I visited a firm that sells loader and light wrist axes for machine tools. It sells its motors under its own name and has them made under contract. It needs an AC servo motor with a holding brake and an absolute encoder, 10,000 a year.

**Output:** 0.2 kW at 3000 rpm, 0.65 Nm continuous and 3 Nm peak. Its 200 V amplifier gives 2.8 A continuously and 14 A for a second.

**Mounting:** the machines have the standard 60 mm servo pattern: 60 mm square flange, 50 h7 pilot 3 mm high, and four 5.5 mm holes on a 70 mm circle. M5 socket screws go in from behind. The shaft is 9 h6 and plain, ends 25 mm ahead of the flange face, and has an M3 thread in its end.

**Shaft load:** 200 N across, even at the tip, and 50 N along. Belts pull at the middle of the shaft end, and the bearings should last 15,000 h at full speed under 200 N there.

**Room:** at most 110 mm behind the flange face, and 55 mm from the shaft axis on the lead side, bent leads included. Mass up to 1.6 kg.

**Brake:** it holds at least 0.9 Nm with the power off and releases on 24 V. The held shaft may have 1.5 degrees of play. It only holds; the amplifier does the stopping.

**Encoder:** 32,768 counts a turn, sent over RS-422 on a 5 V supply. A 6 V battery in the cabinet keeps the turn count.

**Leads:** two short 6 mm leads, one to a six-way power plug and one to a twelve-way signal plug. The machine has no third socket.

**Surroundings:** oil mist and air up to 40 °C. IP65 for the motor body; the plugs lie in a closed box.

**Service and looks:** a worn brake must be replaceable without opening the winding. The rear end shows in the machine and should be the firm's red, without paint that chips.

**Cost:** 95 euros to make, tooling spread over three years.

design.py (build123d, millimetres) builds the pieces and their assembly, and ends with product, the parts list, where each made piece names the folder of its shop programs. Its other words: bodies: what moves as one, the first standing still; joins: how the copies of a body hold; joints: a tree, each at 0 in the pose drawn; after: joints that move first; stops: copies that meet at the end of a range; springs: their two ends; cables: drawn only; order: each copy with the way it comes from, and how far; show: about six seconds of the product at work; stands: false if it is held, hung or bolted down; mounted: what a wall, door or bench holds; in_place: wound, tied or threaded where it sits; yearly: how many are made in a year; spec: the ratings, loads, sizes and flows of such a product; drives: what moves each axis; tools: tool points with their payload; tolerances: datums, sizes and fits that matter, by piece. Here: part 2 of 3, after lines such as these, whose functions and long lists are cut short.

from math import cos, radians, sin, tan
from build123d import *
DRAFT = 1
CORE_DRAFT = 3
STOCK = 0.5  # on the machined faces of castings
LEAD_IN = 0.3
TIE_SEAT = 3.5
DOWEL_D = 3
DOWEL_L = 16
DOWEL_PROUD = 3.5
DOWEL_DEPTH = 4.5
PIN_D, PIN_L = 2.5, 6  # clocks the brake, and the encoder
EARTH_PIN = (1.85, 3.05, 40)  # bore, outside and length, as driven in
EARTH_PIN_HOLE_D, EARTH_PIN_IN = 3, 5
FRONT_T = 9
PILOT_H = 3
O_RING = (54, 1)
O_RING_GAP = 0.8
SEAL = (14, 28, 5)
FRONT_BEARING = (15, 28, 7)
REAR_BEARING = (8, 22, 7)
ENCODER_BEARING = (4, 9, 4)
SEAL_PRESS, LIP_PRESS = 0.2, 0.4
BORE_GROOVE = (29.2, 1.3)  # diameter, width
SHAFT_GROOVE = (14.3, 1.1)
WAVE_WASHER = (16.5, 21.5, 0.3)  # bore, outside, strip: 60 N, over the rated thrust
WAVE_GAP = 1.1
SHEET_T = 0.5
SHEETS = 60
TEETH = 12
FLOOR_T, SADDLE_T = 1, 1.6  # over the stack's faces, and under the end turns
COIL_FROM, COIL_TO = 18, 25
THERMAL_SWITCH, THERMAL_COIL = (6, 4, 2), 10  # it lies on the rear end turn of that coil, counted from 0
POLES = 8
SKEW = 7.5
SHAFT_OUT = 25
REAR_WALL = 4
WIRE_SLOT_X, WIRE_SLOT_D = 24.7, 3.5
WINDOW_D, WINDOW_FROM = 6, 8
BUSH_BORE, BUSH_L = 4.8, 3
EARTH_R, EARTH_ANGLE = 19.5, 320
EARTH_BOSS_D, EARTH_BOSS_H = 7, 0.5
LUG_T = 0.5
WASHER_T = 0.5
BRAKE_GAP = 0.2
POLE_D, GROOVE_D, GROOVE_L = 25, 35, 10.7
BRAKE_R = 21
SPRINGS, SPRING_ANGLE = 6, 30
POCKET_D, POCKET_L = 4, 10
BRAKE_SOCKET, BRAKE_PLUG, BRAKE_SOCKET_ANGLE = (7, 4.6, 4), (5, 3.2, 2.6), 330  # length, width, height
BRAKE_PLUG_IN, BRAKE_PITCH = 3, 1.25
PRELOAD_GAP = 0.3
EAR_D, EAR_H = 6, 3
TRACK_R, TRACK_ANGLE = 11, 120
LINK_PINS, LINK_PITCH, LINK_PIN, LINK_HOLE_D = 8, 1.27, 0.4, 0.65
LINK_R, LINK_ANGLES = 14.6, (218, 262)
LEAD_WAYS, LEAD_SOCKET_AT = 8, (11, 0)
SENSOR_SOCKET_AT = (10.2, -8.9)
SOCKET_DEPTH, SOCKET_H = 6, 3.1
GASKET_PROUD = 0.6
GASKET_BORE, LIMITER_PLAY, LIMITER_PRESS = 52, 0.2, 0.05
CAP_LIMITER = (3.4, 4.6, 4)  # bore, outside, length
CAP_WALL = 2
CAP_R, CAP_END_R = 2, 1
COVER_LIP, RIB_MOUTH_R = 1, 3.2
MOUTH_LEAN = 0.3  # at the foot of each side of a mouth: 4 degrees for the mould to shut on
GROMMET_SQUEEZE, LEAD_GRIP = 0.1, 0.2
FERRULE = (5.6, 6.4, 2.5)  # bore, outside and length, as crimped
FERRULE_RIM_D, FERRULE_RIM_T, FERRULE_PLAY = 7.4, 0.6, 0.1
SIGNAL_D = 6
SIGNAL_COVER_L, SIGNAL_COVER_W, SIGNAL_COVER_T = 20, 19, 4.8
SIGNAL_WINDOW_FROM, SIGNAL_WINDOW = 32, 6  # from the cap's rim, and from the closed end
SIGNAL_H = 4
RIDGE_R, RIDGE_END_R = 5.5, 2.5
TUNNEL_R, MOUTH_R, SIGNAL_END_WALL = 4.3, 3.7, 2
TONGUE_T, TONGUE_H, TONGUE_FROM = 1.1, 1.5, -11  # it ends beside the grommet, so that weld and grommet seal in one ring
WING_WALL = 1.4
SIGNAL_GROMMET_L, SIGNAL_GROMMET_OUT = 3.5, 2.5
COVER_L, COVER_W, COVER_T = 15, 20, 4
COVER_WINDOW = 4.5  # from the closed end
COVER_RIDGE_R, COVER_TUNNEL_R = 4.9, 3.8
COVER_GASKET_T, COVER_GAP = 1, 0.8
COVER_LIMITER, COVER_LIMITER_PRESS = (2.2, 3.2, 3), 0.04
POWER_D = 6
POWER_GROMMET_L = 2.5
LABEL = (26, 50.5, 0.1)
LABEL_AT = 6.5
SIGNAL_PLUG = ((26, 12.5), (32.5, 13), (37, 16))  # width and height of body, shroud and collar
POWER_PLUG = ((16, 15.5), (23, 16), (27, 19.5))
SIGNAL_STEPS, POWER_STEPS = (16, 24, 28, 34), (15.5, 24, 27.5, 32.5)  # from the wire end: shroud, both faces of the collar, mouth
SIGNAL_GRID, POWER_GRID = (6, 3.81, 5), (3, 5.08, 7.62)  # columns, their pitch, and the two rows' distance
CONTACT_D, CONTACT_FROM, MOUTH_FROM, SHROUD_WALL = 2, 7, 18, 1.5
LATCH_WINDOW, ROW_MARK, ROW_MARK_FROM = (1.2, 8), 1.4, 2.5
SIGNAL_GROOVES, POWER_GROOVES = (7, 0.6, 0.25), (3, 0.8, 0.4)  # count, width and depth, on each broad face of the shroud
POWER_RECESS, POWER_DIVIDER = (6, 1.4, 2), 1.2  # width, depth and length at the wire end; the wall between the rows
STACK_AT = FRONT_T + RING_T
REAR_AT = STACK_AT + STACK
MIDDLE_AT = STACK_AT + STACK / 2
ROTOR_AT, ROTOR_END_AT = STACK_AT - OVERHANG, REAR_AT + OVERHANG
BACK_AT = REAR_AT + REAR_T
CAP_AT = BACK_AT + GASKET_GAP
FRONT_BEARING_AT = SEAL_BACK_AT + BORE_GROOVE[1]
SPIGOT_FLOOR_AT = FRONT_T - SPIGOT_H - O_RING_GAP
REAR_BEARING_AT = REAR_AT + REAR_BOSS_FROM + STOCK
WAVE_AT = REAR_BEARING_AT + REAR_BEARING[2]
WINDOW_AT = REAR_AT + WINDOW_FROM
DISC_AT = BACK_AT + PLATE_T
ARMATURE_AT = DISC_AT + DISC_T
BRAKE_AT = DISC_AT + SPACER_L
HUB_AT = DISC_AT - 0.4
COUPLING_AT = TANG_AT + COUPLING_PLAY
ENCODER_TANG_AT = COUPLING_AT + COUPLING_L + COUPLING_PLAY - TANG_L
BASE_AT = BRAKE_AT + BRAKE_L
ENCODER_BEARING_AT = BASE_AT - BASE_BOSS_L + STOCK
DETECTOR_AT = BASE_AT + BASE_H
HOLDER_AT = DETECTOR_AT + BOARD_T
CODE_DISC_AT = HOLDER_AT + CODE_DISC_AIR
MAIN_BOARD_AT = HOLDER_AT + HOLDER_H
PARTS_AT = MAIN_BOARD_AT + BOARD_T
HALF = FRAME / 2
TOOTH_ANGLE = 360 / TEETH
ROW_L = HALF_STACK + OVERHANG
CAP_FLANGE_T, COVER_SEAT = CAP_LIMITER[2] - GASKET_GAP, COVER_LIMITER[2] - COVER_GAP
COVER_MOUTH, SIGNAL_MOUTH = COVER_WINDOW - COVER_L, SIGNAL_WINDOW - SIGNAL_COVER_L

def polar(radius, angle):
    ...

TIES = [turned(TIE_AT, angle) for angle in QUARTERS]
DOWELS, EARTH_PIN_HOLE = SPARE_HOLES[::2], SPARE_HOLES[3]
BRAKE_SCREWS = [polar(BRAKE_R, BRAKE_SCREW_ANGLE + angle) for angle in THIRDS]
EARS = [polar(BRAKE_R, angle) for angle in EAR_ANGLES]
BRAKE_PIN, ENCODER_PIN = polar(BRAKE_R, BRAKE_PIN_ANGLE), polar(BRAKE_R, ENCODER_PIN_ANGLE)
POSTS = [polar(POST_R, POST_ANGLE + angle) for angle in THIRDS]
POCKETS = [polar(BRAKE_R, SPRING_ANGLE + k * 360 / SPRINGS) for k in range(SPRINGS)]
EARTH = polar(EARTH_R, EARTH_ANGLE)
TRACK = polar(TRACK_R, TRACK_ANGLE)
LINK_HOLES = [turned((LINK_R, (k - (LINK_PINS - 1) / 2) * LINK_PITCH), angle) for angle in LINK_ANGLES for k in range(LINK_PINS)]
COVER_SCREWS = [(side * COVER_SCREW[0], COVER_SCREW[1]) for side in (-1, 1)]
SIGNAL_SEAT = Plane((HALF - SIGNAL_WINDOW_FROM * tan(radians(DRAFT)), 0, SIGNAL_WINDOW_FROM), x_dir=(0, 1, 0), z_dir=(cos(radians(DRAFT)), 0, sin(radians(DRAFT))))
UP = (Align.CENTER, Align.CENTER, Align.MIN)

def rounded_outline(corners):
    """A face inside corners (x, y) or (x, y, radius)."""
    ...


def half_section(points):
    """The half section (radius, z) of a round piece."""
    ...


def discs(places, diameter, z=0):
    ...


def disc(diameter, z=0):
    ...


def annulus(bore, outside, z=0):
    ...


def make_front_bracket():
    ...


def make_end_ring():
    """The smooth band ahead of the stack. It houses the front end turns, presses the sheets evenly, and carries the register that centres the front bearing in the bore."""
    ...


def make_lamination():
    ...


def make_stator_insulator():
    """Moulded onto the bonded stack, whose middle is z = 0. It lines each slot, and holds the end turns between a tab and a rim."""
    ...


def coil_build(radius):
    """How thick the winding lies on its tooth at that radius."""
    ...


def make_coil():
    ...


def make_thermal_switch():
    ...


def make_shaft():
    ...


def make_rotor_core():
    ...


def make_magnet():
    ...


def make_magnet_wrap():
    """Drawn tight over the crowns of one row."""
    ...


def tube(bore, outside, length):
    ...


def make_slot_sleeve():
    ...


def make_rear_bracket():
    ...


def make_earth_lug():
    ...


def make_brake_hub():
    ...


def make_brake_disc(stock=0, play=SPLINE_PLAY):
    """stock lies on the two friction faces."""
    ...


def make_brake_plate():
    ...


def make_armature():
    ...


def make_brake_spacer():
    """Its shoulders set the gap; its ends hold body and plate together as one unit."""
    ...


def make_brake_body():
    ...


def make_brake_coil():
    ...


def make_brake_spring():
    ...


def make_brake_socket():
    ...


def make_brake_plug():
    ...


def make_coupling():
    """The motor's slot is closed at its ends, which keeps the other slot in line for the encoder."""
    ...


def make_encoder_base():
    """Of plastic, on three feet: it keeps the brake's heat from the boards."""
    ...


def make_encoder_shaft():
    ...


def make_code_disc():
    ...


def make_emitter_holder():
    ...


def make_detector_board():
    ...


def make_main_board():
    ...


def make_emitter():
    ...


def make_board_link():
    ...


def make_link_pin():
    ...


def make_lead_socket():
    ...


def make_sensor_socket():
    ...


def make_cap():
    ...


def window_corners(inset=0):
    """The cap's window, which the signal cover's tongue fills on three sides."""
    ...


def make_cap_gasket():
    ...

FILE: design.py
def arch_section(radius, height, lean=0.0):
    """An arch that stands on y = 0, with its centre at that height."""
    foot = radius + lean
    with BuildSketch() as section:
        with BuildLine():
            Polyline((-radius, height), (-foot, 0), (foot, 0), (radius, height))
            ThreePointArc((radius, height), (0, height + radius), (-radius, height))
        make_face()
    return section.sketch


def cover_corners(width=COVER_W, mouth=COVER_MOUTH, end=COVER_WINDOW):
    side = width / 2
    return [(x, y, 1.5) for x, y in ((-side, mouth), (side, mouth), (side, end), (-side, end))]


def lead_tunnel(radius, height, mouth_r, mouth, grommet_l, end):
    """From the mouth: the lip, the grommet's room, the rib, and the room for ferrule and wires."""
    rib = mouth + COVER_LIP + grommet_l
    with BuildPart() as tunnel:
        for start, stop in ((mouth + COVER_LIP, rib), (rib + COVER_LIP, end)):
            with BuildSketch():
                with Locations((0, (start + stop) / 2)):
                    Rectangle(3 * radius, stop - start)
            extrude(amount=height + radius + 1, taper=0.6 * DRAFT)
        extrude(Plane.XZ * arch_section(radius, height, 0.06), -mouth, both=True, mode=Mode.INTERSECT)
        extrude(Plane.XZ.offset(-mouth) * arch_section(mouth_r, height, MOUTH_LEAN), 2 * COVER_LIP, both=True)
        extrude(Plane.XZ.offset(-rib) * arch_section(RIB_MOUTH_R, height, 0.06), 2 * COVER_LIP, both=True)
    return tunnel.part


def signal_tunnel():
    return lead_tunnel(TUNNEL_R, SIGNAL_H, MOUTH_R, SIGNAL_MOUTH, SIGNAL_GROMMET_L, SIGNAL_WINDOW - SIGNAL_END_WALL)


def cover_tunnel():
    return lead_tunnel(COVER_TUNNEL_R, COVER_TUNNEL_R, RIB_MOUTH_R, COVER_MOUTH, POWER_GROMMET_L, COVER_WINDOW + COVER_TUNNEL_R - COVER_RIDGE_R)


def wing_pockets():
    inner, outer = TUNNEL_R + WING_WALL, SIGNAL_COVER_W / 2 - WING_WALL
    with BuildPart() as pockets:
        with BuildSketch():
            with Locations((0, SIGNAL_WINDOW - SIGNAL_COVER_L / 2)):
                with GridLocations(inner + outer, 0, 2, 1):
                    RectangleRounded(outer - inner, SIGNAL_COVER_L - 2 * WING_WALL, 0.6)
        extrude(amount=SIGNAL_COVER_T - WING_WALL, taper=DRAFT)
    return pockets.part


def make_signal_cover():
    """z is square to its seat, and the lead leaves toward -y; the origin lies over the window."""
    plan = rounded_outline(cover_corners(SIGNAL_COVER_W, SIGNAL_MOUTH, SIGNAL_WINDOW))
    with BuildPart() as ridge:
        extrude(Plane.XZ.offset(0.1 - SIGNAL_WINDOW) * arch_section(RIDGE_R, SIGNAL_H, 0.06), SIGNAL_COVER_L + 1)
        fillet(ridge.edges().group_by(Axis.Y)[-1].filter_by(lambda edge: edge.center().Z > 1), RIDGE_END_R)
        extrude(plan, SIGNAL_H + RIDGE_R + 1, taper=DRAFT, mode=Mode.INTERSECT)
    with BuildPart() as cover:
        extrude(plan, SIGNAL_COVER_T, taper=DRAFT)
        fillet(cover.edges().group_by(Axis.Z)[-1], CAP_END_R)
        add(ridge.part)
        add(signal_tunnel(), mode=Mode.SUBTRACT)
        add(wing_pockets(), mode=Mode.SUBTRACT)
        with BuildSketch():  # the tongue, a shear joint for the weld
            add(rounded_outline(window_corners()))
            add(rounded_outline(window_corners(TONGUE_T)), mode=Mode.SUBTRACT)
        extrude(amount=-TONGUE_H, taper=CORE_DRAFT)
    return cover.part


def make_signal_grommet():
    """Grooved over the cover's lip, with its collar outside."""
    steps = ((TUNNEL_R, 0, -SIGNAL_GROMMET_OUT, 0), (MOUTH_R, MOUTH_LEAN, 0, COVER_LIP), (TUNNEL_R, 0, COVER_LIP, COVER_LIP + SIGNAL_GROMMET_L))
    with BuildPart() as grommet:
        for radius, lean, start, end in steps:
            extrude(Pos(0, -GROMMET_SQUEEZE, start) * arch_section(radius + GROMMET_SQUEEZE, SIGNAL_H + GROMMET_SQUEEZE, lean), end - start, dir=(0, 0, 1))
        extrude(discs([(0, SIGNAL_H)], SIGNAL_D - LEAD_GRIP), SIGNAL_COVER_L, both=True, mode=Mode.SUBTRACT)
    return grommet.part


def make_ferrule():
    bore, outside, length = FERRULE
    with BuildPart() as ferrule:
        extrude(annulus(bore, outside), length)
        extrude(annulus(bore, FERRULE_RIM_D), FERRULE_RIM_T)
    return ferrule.part


def make_lead_cover():
    """z is square to its seat, and the lead leaves toward -y; the origin lies over the window."""
    with BuildPart() as cover:
        extrude(rounded_outline(cover_corners()), COVER_TUNNEL_R + COVER_RIDGE_R + 1, taper=DRAFT)
        with BuildSketch(Plane.XZ):
            Rectangle(COVER_W, COVER_T, align=(Align.CENTER, Align.MIN))
            add(arch_section(COVER_RIDGE_R, COVER_TUNNEL_R))
        extrude(amount=COVER_L, both=True, mode=Mode.INTERSECT)
        add(cover_tunnel(), mode=Mode.SUBTRACT)
        extrude(discs(COVER_SCREWS, COVER_LIMITER[1] - COVER_LIMITER_PRESS), COVER_SEAT, mode=Mode.SUBTRACT)
        extrude(discs(COVER_SCREWS, 4.2, COVER_SEAT), COVER_T, mode=Mode.SUBTRACT)
    return cover.part


def make_cover_gasket():
    with BuildPart() as gasket:
        extrude(rounded_outline(cover_corners()), COVER_GASKET_T)
        extrude(disc(BUSH_BORE), COVER_GASKET_T, mode=Mode.SUBTRACT)
        extrude(discs(COVER_SCREWS, COVER_LIMITER[1] + LIMITER_PLAY), COVER_GASKET_T, mode=Mode.SUBTRACT)
    return gasket.part


def make_power_grommet():
    with BuildPart() as grommet:
        extrude(arch_section(COVER_TUNNEL_R + GROMMET_SQUEEZE, COVER_TUNNEL_R), POWER_GROMMET_L)
        extrude(discs([(0, COVER_TUNNEL_R)], POWER_D - LEAD_GRIP), POWER_GROMMET_L, mode=Mode.SUBTRACT)
    return grommet.part


def make_window_bush():
    return tube(BUSH_BORE, WINDOW_D + GROMMET_SQUEEZE, BUSH_L)


def make_label():
    with BuildPart() as label:
        with BuildSketch():
            RectangleRounded(*LABEL[:2], 0.5)
        extrude(amount=LABEL[2])
    return label.part


# Standard parts


def inner_ring(bore, outside, width):
    land, corner = (bore + 0.32 * (outside - bore)) / 2, width / 20
    with BuildPart() as ring:
        revolve(half_section([(bore / 2, 0, corner), (land, 0), (land, width), (bore / 2, width, corner)]))
        with Locations((0, 0, width / 2)):  # the raceway
            Torus((bore + outside) / 4, 0.15 * (outside - bore), mode=Mode.SUBTRACT)
    return ring.part


def outer_ring(bore, outside, width):
    """With its balls and shields."""
    shield, race, rim = (bore + 0.32 * (outside - bore)) / 2 + 0.05, (outside - 0.25 * (outside - bore)) / 2, outside / 2
    with BuildPart() as ring:
        revolve(half_section([(shield, 0.3), (race, 0.3), (race, 0), (rim, 0, width / 20), (rim, width, width / 20), (race, width), (race, width - 0.3), (shield, width - 0.3)]))
        with Locations((0, 0, width / 2)):
            Torus((bore + outside) / 4, 0.15 * (outside - bore) - 0.02)
    return ring.part


def make_shaft_seal():
    lip, rim, width = (SEAL[0] - LIP_PRESS) / 2, (SEAL[1] + SEAL_PRESS) / 2, SEAL[2]
    with BuildPart() as seal:
        revolve(half_section([
            (rim - 1.8, 0), (rim - LEAD_IN, 0), (rim, LEAD_IN), (rim, width), (lip + 2.1, width), (lip + 2.1, 3.2), (lip, 1.6), (lip, 1.2), (lip + 0.8, STOCK),
            (lip + 3.1, STOCK, 0.4), (lip + 3.1, width - 1.4, 0.6), (rim - 1.8, width - 1.4, 0.6)]))
    return seal.part


def split_ring(bore, outside, thickness, gap=3):
    with BuildPart() as ring:
        extrude(annulus(bore, outside), thickness)
        Box(outside, gap, thickness, align=(Align.MIN, Align.CENTER, Align.MIN), mode=Mode.SUBTRACT)
    return ring.part


def make_wave_washer():
    """Three waves, as pressed between the bearing and the floor of its seat."""
    bore, outside, strip = WAVE_WASHER
    rise = WAVE_GAP - strip
    with BuildPart() as washer:
        for angle in range(0, 121, 15):
            height = rise * (1 - cos(radians(3 * angle))) / 2
            with BuildSketch(Plane((0, 0, height), x_dir=(*polar(1, angle), 0), z_dir=(*polar(1, angle - 90), 0))):
                with Locations((bore / 2, 0)):
                    Rectangle((outside - bore) / 2, strip, align=Align.MIN)
        wave = loft(ruled=True)
        with PolarLocations(0, 3):
            add(wave)
    return washer.part


def make_o_ring():
    with BuildPart() as ring:
        Torus(sum(O_RING) / 2, O_RING[1] / 2)
    return ring.part


def dowel_pin(d, length):
    with BuildPart() as dowel:
        Cylinder(d / 2, length, align=UP)
        chamfer(dowel.edges().filter_by(GeomType.CIRCLE), d / 10)
    return dowel.part


def make_earth_pin():
    """A slotted spring pin: it bites the bare edge of every sheet, the end ring and the rear bracket."""
    bore, outside, length = EARTH_PIN
    with BuildPart() as pin:
        Cylinder(outside / 2, length, align=UP)
        chamfer(pin.edges().filter_by(GeomType.CIRCLE), LEAD_IN)
        Cylinder(bore / 2, length, align=UP, mode=Mode.SUBTRACT)
        Box(outside, 0.3, length, align=(Align.MIN, Align.CENTER, Align.MIN), mode=Mode.SUBTRACT)
    return pin.part


def socket_screw(d, length):
    head, key = {2: (3.8, 1.5), 2.5: (4.5, 2), 3: (5.5, 2.5)}[d]
    tip = 0.12 * d
    with BuildPart() as screw:
        revolve(half_section([(0, -length), (d / 2 - tip, -length), (d / 2, tip - length), (d / 2, 0), (head / 2, 0), (head / 2, d, 0.1 * d), (0, d)]))
        with BuildSketch(Plane.XY.offset(d)):
            RegularPolygon(key / 2, 6, major_radius=False)
        extrude(amount=-0.55 * d, mode=Mode.SUBTRACT)
    return screw.part


def pan_screw(d, length):
    head, height = {2: (4, 1.6), 3: (5.6, 2.4)}[d]
    tip = 0.12 * d
    with BuildPart() as screw:
        revolve(half_section([(0, -length), (d / 2 - tip, -length), (d / 2, tip - length), (d / 2, 0), (head / 2, 0), (head / 2, height, 0.55 * height), (0, height)]))
        with BuildSketch(Plane.XY.offset(height)):
            Rectangle(d, d / 5)
            Rectangle(d / 5, d)
        extrude(amount=-height / 2, mode=Mode.SUBTRACT)
    return screw.part


def button_screw(d, length):
    head, height, key = {3: (5.7, 1.65, 2)}[d]
    tip = 0.12 * d
    with BuildPart() as screw:
        revolve(half_section([(0, -length), (d / 2 - tip, -length), (d / 2, tip - length), (d / 2, 0), (head / 2, 0), (head / 2, height, 0.85 * height), (0, height)]))
        with BuildSketch(Plane.XY.offset(height)):
            RegularPolygon(key / 2, 6, major_radius=False)
        extrude(amount=-0.6 * height, mode=Mode.SUBTRACT)
    return screw.part


def toothed_washer(d):
    """DIN 6797 A, as pressed flat."""
    with BuildPart() as washer:
        with BuildSketch():
            add(annulus(d + 0.2, 2 * d))
            with PolarLocations(d, 6):
                Rectangle(d / 2, d / 3, mode=Mode.SUBTRACT)
        extrude(amount=WASHER_T)
    return washer.part


def spring_washer(d):
    """DIN 137, as pressed flat."""
    return tube(d + 0.2, 2 * d + 1, WASHER_T)


def plug_ways(columns, pitch, rows):
    return [((k - (columns - 1) / 2) * pitch, side * rows / 2) for side in (-1, 1) for k in range(columns)]


def plug(sizes, steps, grid, grooves):
    """The wires enter at z = 0; the mouth opens toward +z."""
    body, shroud, collar = sizes
    step, collar_from, collar_to, length = steps
    count, groove_w, groove_depth = grooves
    with BuildPart() as housing:
        for size, start, end in ((body, 0, step), (shroud, step, length), (collar, collar_from, collar_to)):
            with BuildSketch(Plane.XY.offset(start)):
                RectangleRounded(*size, 0.6)
            extrude(amount=end - start)
        with BuildSketch(Plane.XY.offset(MOUTH_FROM)):
            Rectangle(*(size - 2 * SHROUD_WALL for size in shroud))
        extrude(amount=length, mode=Mode.SUBTRACT)
        with BuildSketch(Plane.XY.offset(step)):  # windows of the latches
            with GridLocations(body[0] + LATCH_WINDOW[0], 0, 2, 1):
                Rectangle(*LATCH_WINDOW)
        extrude(amount=MOUTH_FROM - step, mode=Mode.SUBTRACT)
        with BuildSketch(Plane.XY.offset(step)):  # grip grooves
            with GridLocations(grid[1], shroud[1], count, 2):
                Rectangle(groove_w, 2 * groove_depth)
        extrude(amount=collar_from - step, mode=Mode.SUBTRACT)
        with BuildSketch():
            with Locations(*plug_ways(*grid)):
                Rectangle(grid[1] - 1, 3.2)
        extrude(amount=CONTACT_FROM, mode=Mode.SUBTRACT)
        extrude(discs(plug_ways(*grid), CONTACT_D), MOUTH_FROM, mode=Mode.SUBTRACT)
    return housing.part


def make_signal_plug():
    with BuildPart() as housing:
        add(plug(SIGNAL_PLUG, SIGNAL_STEPS, SIGNAL_GRID, SIGNAL_GROOVES))
        with BuildSketch(Plane.XY.offset(ROW_MARK_FROM)):  # a mark on each row
            with GridLocations(SIGNAL_PLUG[0][0], SIGNAL_GRID[2], 2, 2):
                Rectangle(0.8, ROW_MARK)
        extrude(amount=ROW_MARK, mode=Mode.SUBTRACT)
    return housing.part


def make_power_plug():
    body, shroud, _ = POWER_PLUG
    with BuildPart() as housing:
        add(plug(POWER_PLUG, POWER_STEPS, POWER_GRID, POWER_GROOVES))
        with Locations((0, 0, MOUTH_FROM)):
            Box(shroud[0] - SHROUD_WALL, POWER_DIVIDER, POWER_STEPS[-1] - MOUTH_FROM, align=UP)
        with Locations((0, -body[1] / 2)):
            Box(*POWER_RECESS, align=(Align.CENTER, Align.MIN, Align.MIN), mode=Mode.SUBTRACT)
    return housing.part


def make_contact():
    barrel = MOUTH_FROM - CONTACT_FROM
    with BuildPart() as contact:
        Cylinder(CONTACT_D / 2, barrel, align=UP)
        with Locations((0, 0, barrel)):
            Box(0.6, 1.6, 9, align=UP)
    return contact.part


# Places in the product: the motor lies on its side, label up, with the shaft toward -y

AXIS_Z = HALF + GASKET_PROUD
MOTOR = Pos(0, 0, AXIS_Z) * Rot(-90, 0, 0)
FLIP = Rot(0, 180, 0)
SIGNAL_PLUG_PLACE = Pos(-76.5, 36, 13.4) * Rot(-69, -13, 65)
POWER_PLUG_PLACE = Pos(-69.5, 90.5, 16.4) * Rot(-90, 55, 120)
SIGNAL_WAYS = [plug_ways(*SIGNAL_GRID)[k] for k in (0, 1, 2, 3, 4, 7, 8, 9, 10)]  # the last takes the screen
POWER_WAYS = plug_ways(*POWER_GRID)


def at(station, point=(0, 0), angle=0):
    return MOTOR * Pos(*point, station) * Rot(0, 0, angle)


def coil_end(radius):
    return REAR_AT + SADDLE_T + coil_build(radius)


LUG_PLACE = at(BACK_AT - REAR_WALL - EARTH_BOSS_H, EARTH, EARTH_ANGLE - 110) * FLIP
THERMAL_R, THERMAL_ANGLE = (COIL_FROM + COIL_TO) / 2, THERMAL_COIL * TOOTH_ANGLE
THERMAL_PLACE = at(coil_end(THERMAL_R), polar(THERMAL_R, THERMAL_ANGLE), THERMAL_ANGLE) * Rot(0, -TOOTH_ANGLE / 2, 0)
BRAKE_SOCKET_PLACE = at(BASE_AT + BRAKE_SOCKET[2] / 2, polar(BRAKE_R, BRAKE_SOCKET_ANGLE), BRAKE_SOCKET_ANGLE - 90) * Pos(-BRAKE_SOCKET[0] / 2, 0)
BRAKE_PLUG_PLACE = BRAKE_SOCKET_PLACE * Pos(BRAKE_PLUG_IN, 0) * Rot(0, 0, 180)
PAD_PLACE = MOTOR * Plane((HALF, 0, WINDOW_AT), x_dir=(0, 1, 0), z_dir=(1, 0, 0)).location
COVER_PLACE = PAD_PLACE * Pos(0, 0, COVER_GAP)
SIGNAL_COVER_PLACE = at(CAP_AT) * SIGNAL_SEAT.location
INTO_COVER = Rot(90, 0, 0) * FLIP  # z along the lead, y up from the seat
POWER_MOUTH_PLACE = COVER_PLACE * Pos(0, COVER_MOUTH) * INTO_COVER
SIGNAL_MOUTH_PLACE = SIGNAL_COVER_PLACE * Pos(0, SIGNAL_MOUTH) * INTO_COVER
POWER_FERRULE_PLACE = POWER_MOUTH_PLACE * Pos(0, COVER_TUNNEL_R, POWER_GROMMET_L + 2 * COVER_LIP + FERRULE_PLAY)
SIGNAL_FERRULE_PLACE = SIGNAL_MOUTH_PLACE * Pos(0, SIGNAL_H, SIGNAL_GROMMET_L + 2 * COVER_LIP + FERRULE_PLAY)

if __name__ == "__main__":
    lamination, coil = make_lamination(), make_coil()
    base_washer, link, ferrule = spring_washer(2.5), make_board_link(), make_ferrule()
    clocking_pin, cap_limiter, cover_limiter = dowel_pin(PIN_D, PIN_L), split_ring(*CAP_LIMITER, gap=0.4), split_ring(*COVER_LIMITER, gap=0.4)
    core, magnet, wrap = make_rotor_core(), make_magnet(), make_magnet_wrap()
    dowel, spacer, spring, contact, link_pin = dowel_pin(DOWEL_D, DOWEL_L), make_brake_spacer(), make_brake_spring(), make_contact(), make_link_pin()
    small_inner, small_outer = inner_ring(*ENCODER_BEARING), outer_ring(*ENCODER_BEARING)
    tie_screw, brake_screw, base_screw, cover_screw = socket_screw(3, 50), socket_screw(2.5, 25), socket_screw(2.5, 8), socket_screw(2, 6)
    board_screw, cap_screw = pan_screw(2, 14), pan_screw(3, 8)
    rows = [at(ROTOR_AT + row * ROW_L, angle=row * SKEW) for row in range(2)]
    dowel_stations = (FRONT_T - DOWEL_PROUD, FRONT_T + STOCK, *2 * [REAR_AT + DOWEL_DEPTH - DOWEL_L])
    small_bearings = [at(ENCODER_BEARING_AT - PRELOAD_GAP), at(ENCODER_BEARING_AT + ENCODER_BEARING[2])]
    assembly = Compound(children=[
        at(0) * make_front_bracket(),  # Front bracket-1
        at(FRONT_T) * make_end_ring(),  # End ring-1
        *[at(STACK_AT + k * SHEET_T) * lamination for k in range(SHEETS)],  # Lamination
        at(MIDDLE_AT) * make_stator_insulator(),  # Stator insulator-1
        *[at(MIDDLE_AT, angle=k * TOOTH_ANGLE) * coil for k in range(TEETH)],  # Coil
        at(REAR_AT) * make_rear_bracket(),  # Rear bracket-1
        at(BACK_AT - REAR_WALL, (WIRE_SLOT_X, 0)) * make_slot_sleeve(),  # Slot sleeve-1
        *[at(station, point) * dowel for station, point in zip(dowel_stations, 2 * DOWELS)],  # Dowel
        at(REAR_AT + EARTH_PIN_IN - EARTH_PIN[2], EARTH_PIN_HOLE) * make_earth_pin(),  # Earth pin-1
        *[at(TIE_SEAT, point) * FLIP * tie_screw for point in TIES],  # Tie screw
        at(SPIGOT_FLOOR_AT + O_RING_GAP / 2) * make_o_ring(),  # O-ring-1
        LUG_PLACE * make_earth_lug(),  # Earth lug-1
        LUG_PLACE * Pos(0, 0, LUG_T) * toothed_washer(3),  # Earth washer-1
        LUG_PLACE * Pos(0, 0, LUG_T + WASHER_T) * button_screw(3, 5),  # Earth screw-1
        at(0) * make_shaft(),  # Shaft-1
        *[row * core for row in rows],  # Rotor core
        *[row * Rot(0, 0, k * 360 / POLES) * magnet for row in rows for k in range(POLES)],  # Magnet
        *[row * wrap for row in rows],  # Magnet wrap
        at(-PILOT_H) * make_shaft_seal(),  # Shaft seal-1
        at(FRONT_BEARING_AT) * inner_ring(*FRONT_BEARING),  # Front bearing inner-1
        at(FRONT_BEARING_AT) * outer_ring(*FRONT_BEARING),  # Front bearing outer-1
        at(FRONT_BEARING_AT) * FLIP * split_ring(BORE_GROOVE[0] - 3.5, BORE_GROOVE[0], 1.2),  # Bore ring-1
        at(FRONT_BEARING_AT) * FLIP * split_ring(SHAFT_GROOVE[0], SHAFT_GROOVE[0] + 2.8, 1),  # Shaft ring-1
        at(REAR_BEARING_AT) * inner_ring(*REAR_BEARING),  # Rear bearing inner-1
        at(REAR_BEARING_AT) * outer_ring(*REAR_BEARING),  # Rear bearing outer-1
        at(WAVE_AT) * make_wave_washer(),  # Wave washer-1
        at(BACK_AT) * make_brake_plate(),  # Brake plate-1
        at(HUB_AT) * make_brake_hub(),  # Brake hub-1
        at(DISC_AT) * make_brake_disc(),  # Brake disc-1
        at(ARMATURE_AT) * make_armature(),  # Armature-1
        *[at(DISC_AT, point) * spacer for point in BRAKE_SCREWS],  # Brake spacer
        at(BRAKE_AT) * make_brake_body(),  # Brake body-1
        at(BRAKE_AT + LEAD_IN) * make_brake_coil(),  # Brake coil-1
        *[at(BRAKE_AT - BRAKE_GAP, point) * spring for point in POCKETS],  # Brake spring
        *[at(BASE_AT, point) * brake_screw for point in BRAKE_SCREWS],  # Brake screw
        *[at(station - PIN_L, point) * clocking_pin for station, point in ((DISC_AT, BRAKE_PIN), (BASE_AT + EAR_H, ENCODER_PIN))],  # Clocking pin
        BRAKE_SOCKET_PLACE * make_brake_socket(),  # Brake socket-1
        BRAKE_PLUG_PLACE * make_brake_plug(),  # Brake plug-1
        THERMAL_PLACE * make_thermal_switch(),  # Thermal switch-1
        at(COUPLING_AT) * make_coupling(),  # Coupling-1
        at(BASE_AT) * make_encoder_base(),  # Encoder base-1
        *[at(BASE_AT + EAR_H, point) * base_washer for point in EARS],  # Base washer
        *[at(BASE_AT + EAR_H + WASHER_T, point) * base_screw for point in EARS],  # Base screw
        *[place * small_inner for place in small_bearings],  # Encoder bearing inner
        *[place * small_outer for place in small_bearings],  # Encoder bearing outer
        at(ENCODER_TANG_AT) * make_encoder_shaft(),  # Encoder shaft-1
        at(CODE_DISC_AT) * make_code_disc(),  # Code disc-1
        at(DETECTOR_AT) * make_detector_board(),  # Detector board-1
        *[at(HOLDER_AT, polar(LINK_R, angle), angle) * link for angle in LINK_ANGLES],  # Board link
        *[at(DETECTOR_AT - 0.5, point, LINK_ANGLES[k // LINK_PINS]) * link_pin for k, point in enumerate(LINK_HOLES)],  # Link pin
        at(HOLDER_AT) * make_emitter_holder(),  # Emitter holder-1
        at(MAIN_BOARD_AT, TRACK, TRACK_ANGLE + 90) * FLIP * make_emitter(),  # Emitter-1
        at(MAIN_BOARD_AT) * make_main_board(),  # Main board-1

        at(PARTS_AT, LEAD_SOCKET_AT) * make_lead_socket(),  # Lead socket-1
        at(PARTS_AT, SENSOR_SOCKET_AT) * make_sensor_socket(),  # Sensor socket-1
        *[at(PARTS_AT, point) * board_screw for point in POSTS],  # Board screw
        at(BACK_AT) * make_cap_gasket(),  # Cap gasket-1
        at(CAP_AT) * make_cap(),  # Cap-1
        *[at(BACK_AT, point) * cap_limiter for point in TIES],  # Cap limiter
        SIGNAL_MOUTH_PLACE * make_signal_grommet(),  # Signal grommet-1
        SIGNAL_COVER_PLACE * make_signal_cover(),  # Signal cover-1
        *[place * ferrule for place in (SIGNAL_FERRULE_PLACE, POWER_FERRULE_PLACE)],  # Lead ferrule
        *[at(CAP_AT + CAP_FLANGE_T, point) * cap_screw for point in TIES],  # Cap screw
        POWER_MOUTH_PLACE * Pos(0, 0, COVER_LIP) * make_power_grommet(),  # Power grommet-1
        PAD_PLACE * FLIP * make_window_bush(),  # Window bush-1
        PAD_PLACE * make_cover_gasket(),  # Cover gasket-1
        COVER_PLACE * make_lead_cover(),  # Lead cover-1
        *[PAD_PLACE * Pos(*point) * cover_limiter for point in COVER_SCREWS],  # Cover limiter
        *[COVER_PLACE * Pos(*point, COVER_SEAT) * cover_screw for point in COVER_SCREWS],  # Cover screw
        Pos(0, LABEL_AT + LABEL[1] / 2, AXIS_Z + HALF) * make_label(),  # Label-1
        SIGNAL_PLUG_PLACE * make_signal_plug(),  # Signal plug-1
        POWER_PLUG_PLACE * make_power_plug(),  # Power plug-1
        *[place * Pos(*way, CONTACT_FROM) * contact for place, ways in ((SIGNAL_PLUG_PLACE, SIGNAL_WAYS), (POWER_PLUG_PLACE, POWER_WAYS)) for way in ways],  # Contact
    ])


def spot(x, y, station):
    """A point of the motor, in the product's frame."""
    return [x, station, AXIS_Z - y]


def way(x, y, z):
    return [x, z, -y]


def wire(d, finish, *points):
    return {"d": d, "finish": finish, "through": [["stator", *point] for point in points]}


def inside(x, y, station, heading):
    return [spot(x, y, station), way(*heading)]


def on_arc(radius, angle, station, rise=0, sense=1):
    return inside(*polar(radius, angle), station, (*polar(sense, angle + 90), rise))


def on_piece(place, point, heading):
    """A point and a heading in a placed piece's own coordinates."""
    start = (place * Pos(*point)).position
    return [list(start), list(((place * Pos(*point) * Pos(*heading)).position - start).normalized())]


def into_plug(place, point):
    """Straight into a way of the plug, to its contact."""
    return [on_piece(place, (*point, z), (0, 0, 1)) for z in (0, CONTACT_FROM)]


def route(*points):
    """Points with the heading that their neighbours give."""
    near = [(Vector(points[max(k - 1, 0)]), Vector(points[min(k + 1, len(points) - 1)])) for k in range(len(points))]
    return [[list(point), list((after - before).normalized())] for point, (before, after) in zip(points, near)]


FORWARD, OUTWARD, INWARD = (0, 0, -1), (1, 0, 0), (-1, 0, 0)
PHASES = (("red", -1), ("white", 0), ("black", 1))  # U, V and W, with the coil that each starts at
LINK_RADII, LINK_RISE = (19, 21, 23), 0.8
GLASS_SLEEVE = "#e8e2cf fabric"
TAIL_R, CORE_WIRE_D, BRAKE_WIRE_D, SIGNAL_WIRE_D = 20, 1.3, 0.9, 0.8
SOCKET_WIRES_AT = PARTS_AT + SOCKET_H / 2
POWER_PATH = route((36.5, 31, 29), (38, 20, 27), (38, 8, 24), (35.5, -5, 21), (31, -15.5, 18), (23.5, -23.5, 15), (13, -29, 13), (3, -31, 11), (-9, -32, 10), (-21, -30, 10), (-34, -24, 9), (-47, -14, 7), (-63, -2, 6), (-78, 10, 5), (-89, 22, 4), (-94.5, 33, 3.5))
SIGNAL_PATH = route((37, 64, 27.5), (42.5, 53, 21.5), (45.5, 40, 16), (47, 26, 11), (47.5, 10, 6), (44, -4, 4), (37, -17, 3), (27, -26, 3), (15, -31, 3), (3, -32.5, 3), (-10, -30, 3), (-21, -24, 3), (-32, -17, 3), (-43, -9, 4.5), (-50, -2, 6), (-56, 5, 7), (-62, 12, 8))


def end_of(path, across, up):
    """Where one core leaves the end of a lead."""
    point, heading = path[-1]
    side = Vector(heading).cross(Vector(0, 0, 1)).normalized()
    return [list(Vector(point) + side * across + Vector(0, 0, up)), heading]


coil_links = [
    wire(1, GLASS_SLEEVE, on_arc(radius, (first + k) * TOOTH_ANGLE + 7, coil_end(radius), 0.3),
         *[on_arc(radius, (first + k + step) * TOOTH_ANGLE, coil_end(radius) + LINK_RISE) for step in (0.75, 1.5, 2.25)],
         on_arc(radius, (first + k + 3) * TOOTH_ANGLE - 7, coil_end(radius), -0.3))
    for (_, first), radius in zip(PHASES, LINK_RADII) for k in (0, 3, 6)]
star_point = [
    wire(1, GLASS_SLEEVE, on_arc(radius, k * TOOTH_ANGLE + 5, coil_end(radius), 0.3), on_arc(radius, (k + 1) * TOOTH_ANGLE - 8, coil_end(radius), -0.3))
    for k, radius in ((8, LINK_RADII[0]), (9, LINK_RADII[1]))]


def through_cover(y, layer):
    """Out through the window and forward into the sleeve; layer counts outward in the bend."""
    return [inside(HALF - BUSH_L, y, WINDOW_AT + layer, OUTWARD), inside(HALF + 0.2, y, WINDOW_AT + layer, OUTWARD), on_piece(POWER_FERRULE_PLACE, (-y, layer, FERRULE[2]), FORWARD)]


def phase_tail(side):
    """From a coil's start; the crimped joint to the lead's core lies between the first two points."""
    if not side:
        return [inside(TAIL_R - 1.5, 0, coil_end(TAIL_R - 1.5), (0.5, 0, 0.85)), inside(23.5, 0, WINDOW_AT - 0.5, OUTWARD)]
    return [inside(*polar(TAIL_R, 24 * side), coil_end(TAIL_R), (0.2, -0.7 * side, 0.65)), inside(22, 3.2 * side, WINDOW_AT - 0.6, (0.7, -0.7 * side, 0.1))]


power_tails = [
    *[wire(CORE_WIRE_D, f"{colour} plastic", *phase_tail(side), *through_cover(side * CORE_WIRE_D, -0.5)) for colour, side in PHASES],
    wire(CORE_WIRE_D, "#9bc53d plastic", on_piece(LUG_PLACE, (5, 0, 1.2), OUTWARD), inside(23, -5, WINDOW_AT + 0.8, (0.3, 1, 0)), *through_cover(-1.2, 0.8))]
brake_wires = [
    wire(BRAKE_WIRE_D, "yellow plastic", on_piece(BRAKE_PLUG_PLACE, (BRAKE_PLUG[0] - 1, k * BRAKE_PITCH, 0), OUTWARD), on_piece(BRAKE_PLUG_PLACE, (BRAKE_PLUG[0], k * BRAKE_PITCH, 0), OUTWARD),
         inside(25.6 - k, -1.5, BASE_AT - 1.5, (0.2, 0.7, -1)), inside(26.2 - k, 2.4, BRAKE_AT + 4, FORWARD), inside(WIRE_SLOT_X + 0.1, -k, BACK_AT, FORWARD),
         inside(WIRE_SLOT_X + 0.1, -k, BACK_AT - 3, FORWARD), *through_cover(0.5 - k, 0.9)) for k in (-0.5, 0.5)]
brake_tails = [
    wire(BRAKE_WIRE_D, "yellow plastic", inside(GROOVE_D / 2 - 0.2, k, BRAKE_AT + 1.5, OUTWARD), inside(23, k, BRAKE_AT + 1.5, OUTWARD), inside(25.2, k - 0.6, BRAKE_AT + 4.5, (0, -0.4, 1)),
         on_arc(24.8, 340, BRAKE_AT + 9 + k, 0.2, -1), on_arc(24.8, 320, BRAKE_AT + 10.5 + k, 0.3, -1), inside(*polar(24 - k / 2, 311), BASE_AT + 1, (*polar(-0.7, 311), 0.7)),
         on_piece(BRAKE_SOCKET_PLACE, (BRAKE_SOCKET[0], -k * BRAKE_PITCH, 0), INWARD), on_piece(BRAKE_SOCKET_PLACE, (BRAKE_SOCKET[0] - 1, -k * BRAKE_PITCH, 0), INWARD)) for k in (-0.5, 0.5)]
thermal_wires = [
    wire(0.6, "blue plastic", on_piece(THERMAL_PLACE, (-THERMAL_SWITCH[0] / 2, 2 * k, THERMAL_SWITCH[2] / 2), INWARD), on_arc(15.6 + k, 314, REAR_AT + 4.8, 0.2), on_arc(15.6 + k, 338, REAR_AT + 5.6, 0.2),
         inside(20.5, 0.7 * k - 1.5, WINDOW_AT - 1.6, (1, 0.3, 0.2)), inside(WIRE_SLOT_X + 0.85, 0.7 * k, BACK_AT - REAR_WALL, (0, 0, 1)), inside(WIRE_SLOT_X + 0.85, 0.7 * k, BACK_AT, (0, 0, 1)),
         inside(26.8, k - 2.5, BRAKE_AT + 4, (0, -0.3, 1)), inside(26.2, k - 6.5, BASE_AT + 2, (-0.15, -0.25, 1)), inside(23, SENSOR_SOCKET_AT[1] + k, PARTS_AT - 2, (-0.5, 0, 1)),
         *[inside(SENSOR_SOCKET_AT[0] + SOCKET_DEPTH / 2 + out, SENSOR_SOCKET_AT[1] + k, SOCKET_WIRES_AT, INWARD) for out in (4, -1)]) for k in (-0.5, 0.5)]
SIGNAL_COLOURS = ("red", "black", "orange", "grey", "blue", "yellow", "#7a3b8f", "green")
LOOP_R, LOOP_ANGLES, LOOP_BACK_AT = 24.5, (24, 62, 100), 90


def service_loop(radius):
    """Round the encoder and back: slack to plug the lead in while the cap lies beside the motor."""
    turn = inside(*polar(radius, LOOP_ANGLES[-1] + 8), (SOCKET_WIRES_AT + LOOP_BACK_AT) / 2, FORWARD)
    return [*[on_arc(radius, angle, SOCKET_WIRES_AT) for angle in LOOP_ANGLES], turn, *[on_arc(radius, angle, LOOP_BACK_AT, sense=-1) for angle in LOOP_ANGLES[::-1]]]


signal_tails = [
    wire(SIGNAL_WIRE_D, f"{colour} plastic", *[inside(LEAD_SOCKET_AT[0] + SOCKET_DEPTH / 2 + out, k - 3.5, SOCKET_WIRES_AT, OUTWARD) for out in (-1, 0.5)],
         *service_loop(LOOP_R - k * SIGNAL_WIRE_D), inside(HALF - CAP_WALL, (3.5 - k) * SIGNAL_WIRE_D, LOOP_BACK_AT, OUTWARD),
         on_piece(SIGNAL_FERRULE_PLACE, (k // 2 - 1.5, k % 2 - 0.5, FERRULE[2]), FORWARD)) for k, colour in enumerate(SIGNAL_COLOURS)]
leads = [
    wire(POWER_D, "#3a3a3c rubber", on_piece(POWER_FERRULE_PLACE, (0, 0, FERRULE[2]), FORWARD), on_piece(POWER_MOUTH_PLACE, (0, COVER_TUNNEL_R, 0), FORWARD), *POWER_PATH),
    wire(SIGNAL_D, "black rubber", on_piece(SIGNAL_FERRULE_PLACE, (0, 0, FERRULE[2]), FORWARD), on_piece(SIGNAL_MOUTH_PLACE, (0, SIGNAL_H, -SIGNAL_GROMMET_OUT), FORWARD), *SIGNAL_PATH),
    wire(8.5, "#2e2e30 rubber", *SIGNAL_PATH[-3:-1])]  # shrink sleeve over the screen's end
signal_ends = [wire(1.3, f"{colour} plastic", end_of(SIGNAL_PATH, k % 4 - 1.5, k // 4 * 1.4 - 0.7), *into_plug(SIGNAL_PLUG_PLACE, point)) for k, (colour, point) in enumerate(zip(SIGNAL_COLOURS, SIGNAL_WAYS))]
screen_drain = wire(1.3, "#5d7f5d plastic", end_of(SIGNAL_PATH, 0, 1.9), *into_plug(SIGNAL_PLUG_PLACE, SIGNAL_WAYS[-1]))
power_ends = [
    wire(CORE_WIRE_D, f"{colour} plastic", end_of(POWER_PATH, across, up), [[-95 + across, 52, 3 + up], [0, 1, 0]], [[-92 + across, 74, 4 + up], [0.25, 1, 0.1]], *into_plug(POWER_PLUG_PLACE, point))
    for (colour, across, up), point in zip((("red", 1.4, 0.7), ("yellow", 1.4, -0.7), ("black", 0, -0.7), ("#9bc53d", -1.4, 0.7), ("white", 0, 0.7), ("yellow", -1.4, -0.7)), POWER_WAYS)]


def copies(name, count):
    return [f"{name}-{k + 1}" for k in range(count)]


def put(names, way_in, travel):
    return {"put": [names] if isinstance(names, str) else names, "from": way_in, "travel": travel}


def made(folder, material, finish, **more):
    return {"folder": folder, "material": material, "finish": finish, **more}


def bought(name, finish, material, grams, **more):
    return {"bought": name, "finish": finish, "material": material, "grams": grams, **more}


FRONT, REAR, SIDE = [0, -1, 0], [0, 1, 0], [1, 0, 0]
OFF_CAP = list(Plane(SIGNAL_COVER_PLACE).z_dir)
BLACK = "#28282a paint"
LAMINATIONS, COILS, MAGNETS = copies("Lamination", SHEETS), copies("Coil", TEETH), copies("Magnet", 2 * POLES)
PINS, LINKS, SPACERS = copies("Link pin", len(LINK_HOLES)), copies("Board link", len(LINK_ANGLES)), copies("Brake spacer", 3)
CONTACTS = copies("Contact", len(SIGNAL_WAYS) + len(POWER_WAYS))
PLUG_OF = ["Signal plug-1"] * len(SIGNAL_WAYS) + ["Power plug-1"] * len(POWER_WAYS)

product = {
    "name": "AC servo motor 0.2 kW with brake and absolute encoder",
    "yearly": 10000,
    "pieces": {
        "Front bracket": made("front_bracket", "aluminium A380", "aluminium"),
        "End ring": made("end_ring", "sintered steel", BLACK),
        "Lamination": made("lamination", "electrical steel M400-50A", BLACK),  # only the outside of the bonded stack is painted
        "Stator insulator": made("stator_insulator", "PPS-GF40", "#e8e2cf plastic"),  # class F, and flame-retardant by nature
        "Rear bracket": made("rear_bracket", "aluminium A380", BLACK),
        "Shaft": made("shaft", "steel C45", "steel"),
        "Rotor core": made("rotor_core", "sintered steel", "steel"),
        "Brake plate": made("brake_plate", "steel DC01", "zinc steel"),
        "Brake hub": made("brake_hub", "sintered steel", "steel"),
        "Brake disc": made("brake_disc", "bakelite", "#5a4030 plastic"),  # resin-bonded holding-brake lining, static friction 0.4 or more
        "Armature": made("armature", "steel DC01", "zinc steel"),
        "Brake spacer": made("brake_spacer", "brass C360", "brass"),  # graded in steps of 0.02, and picked to give the gap
        "Brake body": made("brake_body", "cold-heading steel C10C", "zinc steel"),  # annealed magnetically soft after forging
        "Brake spring": made("brake_spring", "spring steel", "steel"),
        "Coupling": made("coupling", "PA6", "white plastic"),
        "Encoder base": made("encoder_base", "PPS-GF40", "#3b332c plastic"),
        "Encoder shaft": made("encoder_shaft", "stainless steel 303", "stainless steel"),
        "Emitter holder": made("emitter_holder", "PBT-GF30", "black plastic"),
        "Detector board": made("detector_board", "FR4", "green plastic"),
        "Main board": made("main_board", "FR4", "green plastic"),
        "Cap gasket": made("cap_gasket", "rubber NBR", "black rubber"),
        "Cap": made("cap", "PA6-GF30 V0", "#e03a3e plastic"),
        "Signal cover": made("signal_cover", "PA6-GF30 V0", "#e03a3e plastic"),
        "Lead cover": made("lead_cover", "PA6-GF30 V0", "black plastic"),
        "Cover gasket": made("cover_gasket", "rubber NBR", "black rubber"),
        "Power grommet": made("power_grommet", "rubber NBR", "black rubber"),
        "Signal grommet": made("signal_grommet", "rubber NBR", "black rubber"),
        "Label": made("label", "PET", "#f7e414 plastic"),
        "Coil": bought("enamelled copper wire 0.53, class F, 37 turns", "copper", "copper", 6.3),
        "Brake coil": bought("enamelled copper wire 0.19, layer wound, 1000 turns: brake coil 24 V 10 W", "copper", "copper", 24.5),
        "Magnet": bought("NdFeB arc magnet N45SH, crowned, 9 x 3 x 16", "nickel", "steel", 2.8),
        "Magnet wrap": bought("aramid tape, wound wet with epoxy", "#c9a63c fabric", "fabric", 0.3),
        "Thermal switch": bought("bimetal thermal switch 140 C for windings, normally closed, in a double insulating sleeve, 3 kV", "white plastic", "PBT-GF30", 0.3),
        "Front bearing inner": {"bought": "BEARING 6902"},
        "Front bearing outer": {"bought": "BEARING 6902"},
        "Rear bearing inner": {"bought": "BEARING 608"},
        "Rear bearing outer": {"bought": "BEARING 608"},
        "Encoder bearing inner": {"bought": "BEARING 684"},
        "Encoder bearing outer": {"bought": "BEARING 684"},
        "Shaft seal": bought("radial lip seal 14 x 28 x 5 NBR", "black rubber", "rubber NBR", 4),
        "Window bush": bought("silicone rubber cable bush 4.8 x 6", "black rubber", "silicone", 0.1),
        "Slot sleeve": bought("silicone rubber sleeving 3.6 x 0.35, 4 long", "white rubber", "silicone", 0.05, flexible=True),
        "O-ring": {"bought": "ORING 54x1"},
        "Bore ring": bought("snap ring SB 28 for bores", "blackened steel", "spring steel", 1.3, flexible=True),
        "Shaft ring": bought("snap ring SW 15 for shafts", "blackened steel", "spring steel", 0.5, flexible=True),
        "Wave washer": bought("wave spring washer 16.5 x 21.5 x 0.3 for a 608 bearing, free height 1.8", "steel", "spring steel", 0.35, flexible=True),
        "Dowel": {"bought": "ISO2338 3x16"},
        "Clocking pin": {"bought": "ISO2338 2.5x6"},
        "Earth pin": bought("slotted spring pin ISO 8752 3 x 40", "zinc steel", "spring steel", 1.3),
        "Tie screw": {"bought": "ISO4762 M3x50", "finish": "blackened steel"},
        "Brake screw": {"bought": "ISO4762 M2.5x25"},
        "Base screw": {"bought": "ISO4762 M2.5x8"},
        "Cover screw": {"bought": "ISO4762 M2x6", "finish": "blackened steel"},
        "Board screw": {"bought": "ISO7045 M2x14"},
        "Cap screw": {"bought": "ISO7045 M3x8", "finish": "blackened steel"},
        "Earth screw": {"bought": "ISO7380 M3x5"},
        "Earth washer": bought("toothed lock washer DIN 6797 A 3.2", "zinc steel", "spring steel", 0.06),
        "Base washer": {"bought": "DIN137 M2.5"},  # captive on its screw
        "Cap limiter": bought("split spring compression limiter for M3, 4.6 x 4", "zinc steel", "spring steel", 0.23),
        "Cover limiter": bought("split spring compression limiter for M2, 3.2 x 3", "zinc steel", "spring steel", 0.1),
        "Lead ferrule": bought("flanged crimp ferrule for a 6 mm cable", "brass", "brass C260", 0.2),
        "Earth lug": bought("ring terminal M3 for 0.5 mm2 wire", "tin", "copper", 0.2),
        "Code disc": bought("chrome on glass code disc 26 x 5 x 1, 256 lines with nonius tracks", "clear", "glass", 1.3),
        "Emitter": bought("collimated point-source encoder LED iC-TL85, TO-46 with lens, 850 nm 50 mA", "nickel", "steel", 0.3),
        "Board link": bought("board stacking pin strip 1 x 8, 1.27 pitch, 8 high", "black plastic", "PBT-GF30", 0.3),
        "Link pin": bought("board stacking pin strip 1 x 8, 1.27 pitch, 8 high", "gold", "brass C260", 0.02),
        "Lead socket": bought("Molex Pico-Clasp latching socket and plug, 8 ways, 1 A, 105 C", "white plastic", "PA6", 0.3),
        "Sensor socket": bought("Molex Pico-Clasp latching socket and plug, 2 ways, 1 A, 105 C", "white plastic", "PA6", 0.1),
        "Brake socket": bought("Molex PicoBlade keyed wire-to-wire socket, 2 ways, 1 A, 105 C", "white plastic", "PA6", 0.1),
        "Brake plug": bought("Molex PicoBlade keyed plug, 2 ways, 1 A, 105 C", "white plastic", "PA6", 0.05),
        "Signal plug": bought("Dynamic D-3100 plug housing, 12 ways", "#262628 plastic", "PBT-GF30", 9),
        "Power plug": bought("Dynamic D-3200 plug housing, 6 ways, 250 V 15 A", "#262628 plastic", "PBT-GF30", 7),
        "Contact": bought("Dynamic D-3 crimp tab contact, 15 A", "gold", "brass C260", 0.3),
    },
    "bodies": {
        "stator": [],
        "rotor": ["Shaft-1", "Rotor core-1", "Rotor core-2", *MAGNETS, "Magnet wrap-1", "Magnet wrap-2", "Front bearing inner-1", "Rear bearing inner-1", "Shaft ring-1",
                  "Brake hub-1", "Brake disc-1", "Coupling-1", "Encoder shaft-1", "Code disc-1", *copies("Encoder bearing inner", 2)],  # the disc floats on its hub and the coupling slides on its tangs
        "armature": ["Armature-1"],
    },
    # Every screw but the earth screw is set with thread-locking compound, which also seals its hole
    "joins": [
        *[[a, b, "glue"] for a, b in zip(LAMINATIONS, LAMINATIONS[1:])],  # baked bonding varnish
        *[["Stator insulator-1", sheet, "overmould"] for sheet in LAMINATIONS],
        *[[coil, "Stator insulator-1", "tie"] for coil in COILS],  # each is wound round its lined tooth, then varnished
        ["Thermal switch-1", COILS[THERMAL_COIL], "glue"],  # laced down, and set in the impregnating varnish
        ["End ring-1", LAMINATIONS[0], "glue"], ["Rear bracket-1", LAMINATIONS[-1], "glue"],  # flange sealant; the tie screws carry the load
        *[["Earth pin-1", piece, "press"] for piece in ("End ring-1", *LAMINATIONS, "Rear bracket-1")],
        ["Clocking pin-1", "Rear bracket-1", "press"], ["Clocking pin-2", "Brake body-1", "press"],
        ["Dowel-1", "End ring-1", "press"], ["Dowel-2", "End ring-1", "press"], ["Dowel-3", "Rear bracket-1", "press"], ["Dowel-4", "Rear bracket-1", "press"],
        ["Rotor core-1", "Shaft-1", "press"], ["Rotor core-2", "Shaft-1", "press"],
        *[[magnet, f"Rotor core-{k // POLES + 1}", "glue"] for k, magnet in enumerate(MAGNETS)],
        ["Magnet wrap-1", MAGNETS[0], "glue"], ["Magnet wrap-2", MAGNETS[POLES], "glue"],
        ["Front bearing inner-1", "Shaft-1", "press"], ["Rear bearing inner-1", "Shaft-1", "press"],
        ["Bore ring-1", "Front bracket-1", "snap"], ["Shaft ring-1", "Shaft-1", "snap"], ["Shaft seal-1", "Front bracket-1", "press"],
        ["Front bearing outer-1", "Front bracket-1", "glue"],  # retaining compound takes up the snap ring's play
        *[[spacer, piece, "press"] for spacer in SPACERS for piece in ("Brake body-1", "Brake plate-1")],
        ["Brake socket-1", "Brake body-1", "glue"], ["Brake plug-1", "Brake socket-1", "press"],
        ["Brake hub-1", "Shaft-1", "glue"],  # retaining compound; the flat carries the torque
        ["Brake coil-1", "Brake body-1", "glue"],  # potted in epoxy
        *[[ring, "Encoder base-1", "glue"] for ring in copies("Encoder bearing outer", 2)],
        *[[ring, "Encoder shaft-1", "glue"] for ring in copies("Encoder bearing inner", 2)],
        ["Code disc-1", "Encoder shaft-1", "glue"],
        *[[pin, board, "solder"] for pin in PINS for board in ("Detector board-1", "Main board-1")],
        ["Emitter-1", "Main board-1", "solder"],
        ["Lead socket-1", "Main board-1", "solder"], ["Sensor socket-1", "Main board-1", "solder"],
        ["Signal cover-1", "Cap-1", "weld"],  # ultrasonic
        *[[limiter, "Cap-1", "press"] for limiter in copies("Cap limiter", 4)], *[[limiter, "Lead cover-1", "press"] for limiter in copies("Cover limiter", 2)],
        ["Window bush-1", "Rear bracket-1", "press"], ["Slot sleeve-1", "Rear bracket-1", "press"],
        ["Label-1", LAMINATIONS[SHEETS // 2], "glue"],
        *[[contact, housing, "press"] for contact, housing in zip(CONTACTS, PLUG_OF)],  # latched by their lances
    ],
    "joints": [
        {"name": "brake", "type": "slide", "on": "stator", "moves": "armature", "at": spot(0, 0, ARMATURE_AT), "axis": REAR, "range": [0, BRAKE_GAP]},
        {"name": "shaft", "type": "hinge", "on": "stator", "moves": "rotor", "at": spot(0, 0, 0), "axis": FRONT, "after": {"brake": BRAKE_GAP}},
    ],
    "stops": [{"joint": "brake", "at": 0, "between": ["Armature-1", "Brake disc-1"]}, {"joint": "brake", "at": BRAKE_GAP, "between": ["Armature-1", "Brake body-1"]}],
    "springs": [{"copy": name, "from": ["armature", spot(*point, BRAKE_AT - BRAKE_GAP)], "to": ["stator", spot(*point, BRAKE_AT + POCKET_L)]} for name, point in zip(copies("Brake spring", SPRINGS), POCKETS)],
    "drives": [{"joint": "shaft", "by": ["Coil-1", "Magnet-1"], "rated": 0.65, "peak": 3, "speed": 18000, "brake": True}],
    "tools": [{"on": "Shaft-1", "at": spot(0, 0, -SHAFT_OUT), "payload_kg": 20}],
    # Supplies, all from the amplifier's cabinet, which has their fuses and the brake's surge suppressor:
    #   motor    200 V inverter, 49 V and 2.8 A rated, 14 A for a second: power plug, power lead, U V W to coils 12, 1 and 2; star at coils 9 to 11
    #   earth    power plug, power lead, lug on a bare seat in the rear bracket; on to stack and end ring by the earth pin, to the flange by the tie screws
    #   brake    24 V 0.42 A from the brake relay, which the stop circuit opens: power plug, power lead, brake plug and socket under the cap, brake coil
    #   encoder  5 V 0.1 A and 6 V battery, with data and request pairs: signal plug, signal lead, lead socket on the main board
    #   screen   the signal lead's drain wire, to its own contact of the signal plug; the amplifier earths it
    #   overheat 3.3 V input of the main board: sensor socket, two PTFE wires through the slot sleeve, thermal switch on the winding; the board's controller reports its own temperature too
    # The power lead is a sleeve over six single cores. They are crimped to the coils, laced down, and drawn through the open rear bracket
    # with the brake's pair and the thermal switch's, whose plugs go on afterwards
    "cables": [*coil_links, *star_point, *power_tails, *brake_wires, *brake_tails, *thermal_wires, *signal_tails, *leads, *signal_ends, screen_drain, *power_ends],
    "order": [
        {"put": [LAMINATIONS[0]]},
        *[put(sheet, REAR, 5) for sheet in LAMINATIONS[1:]],
        put("Stator insulator-1", REAR, 40),  # moulded on, with the stack standing in the mould
        put("Earth pin-1", REAR, 38),
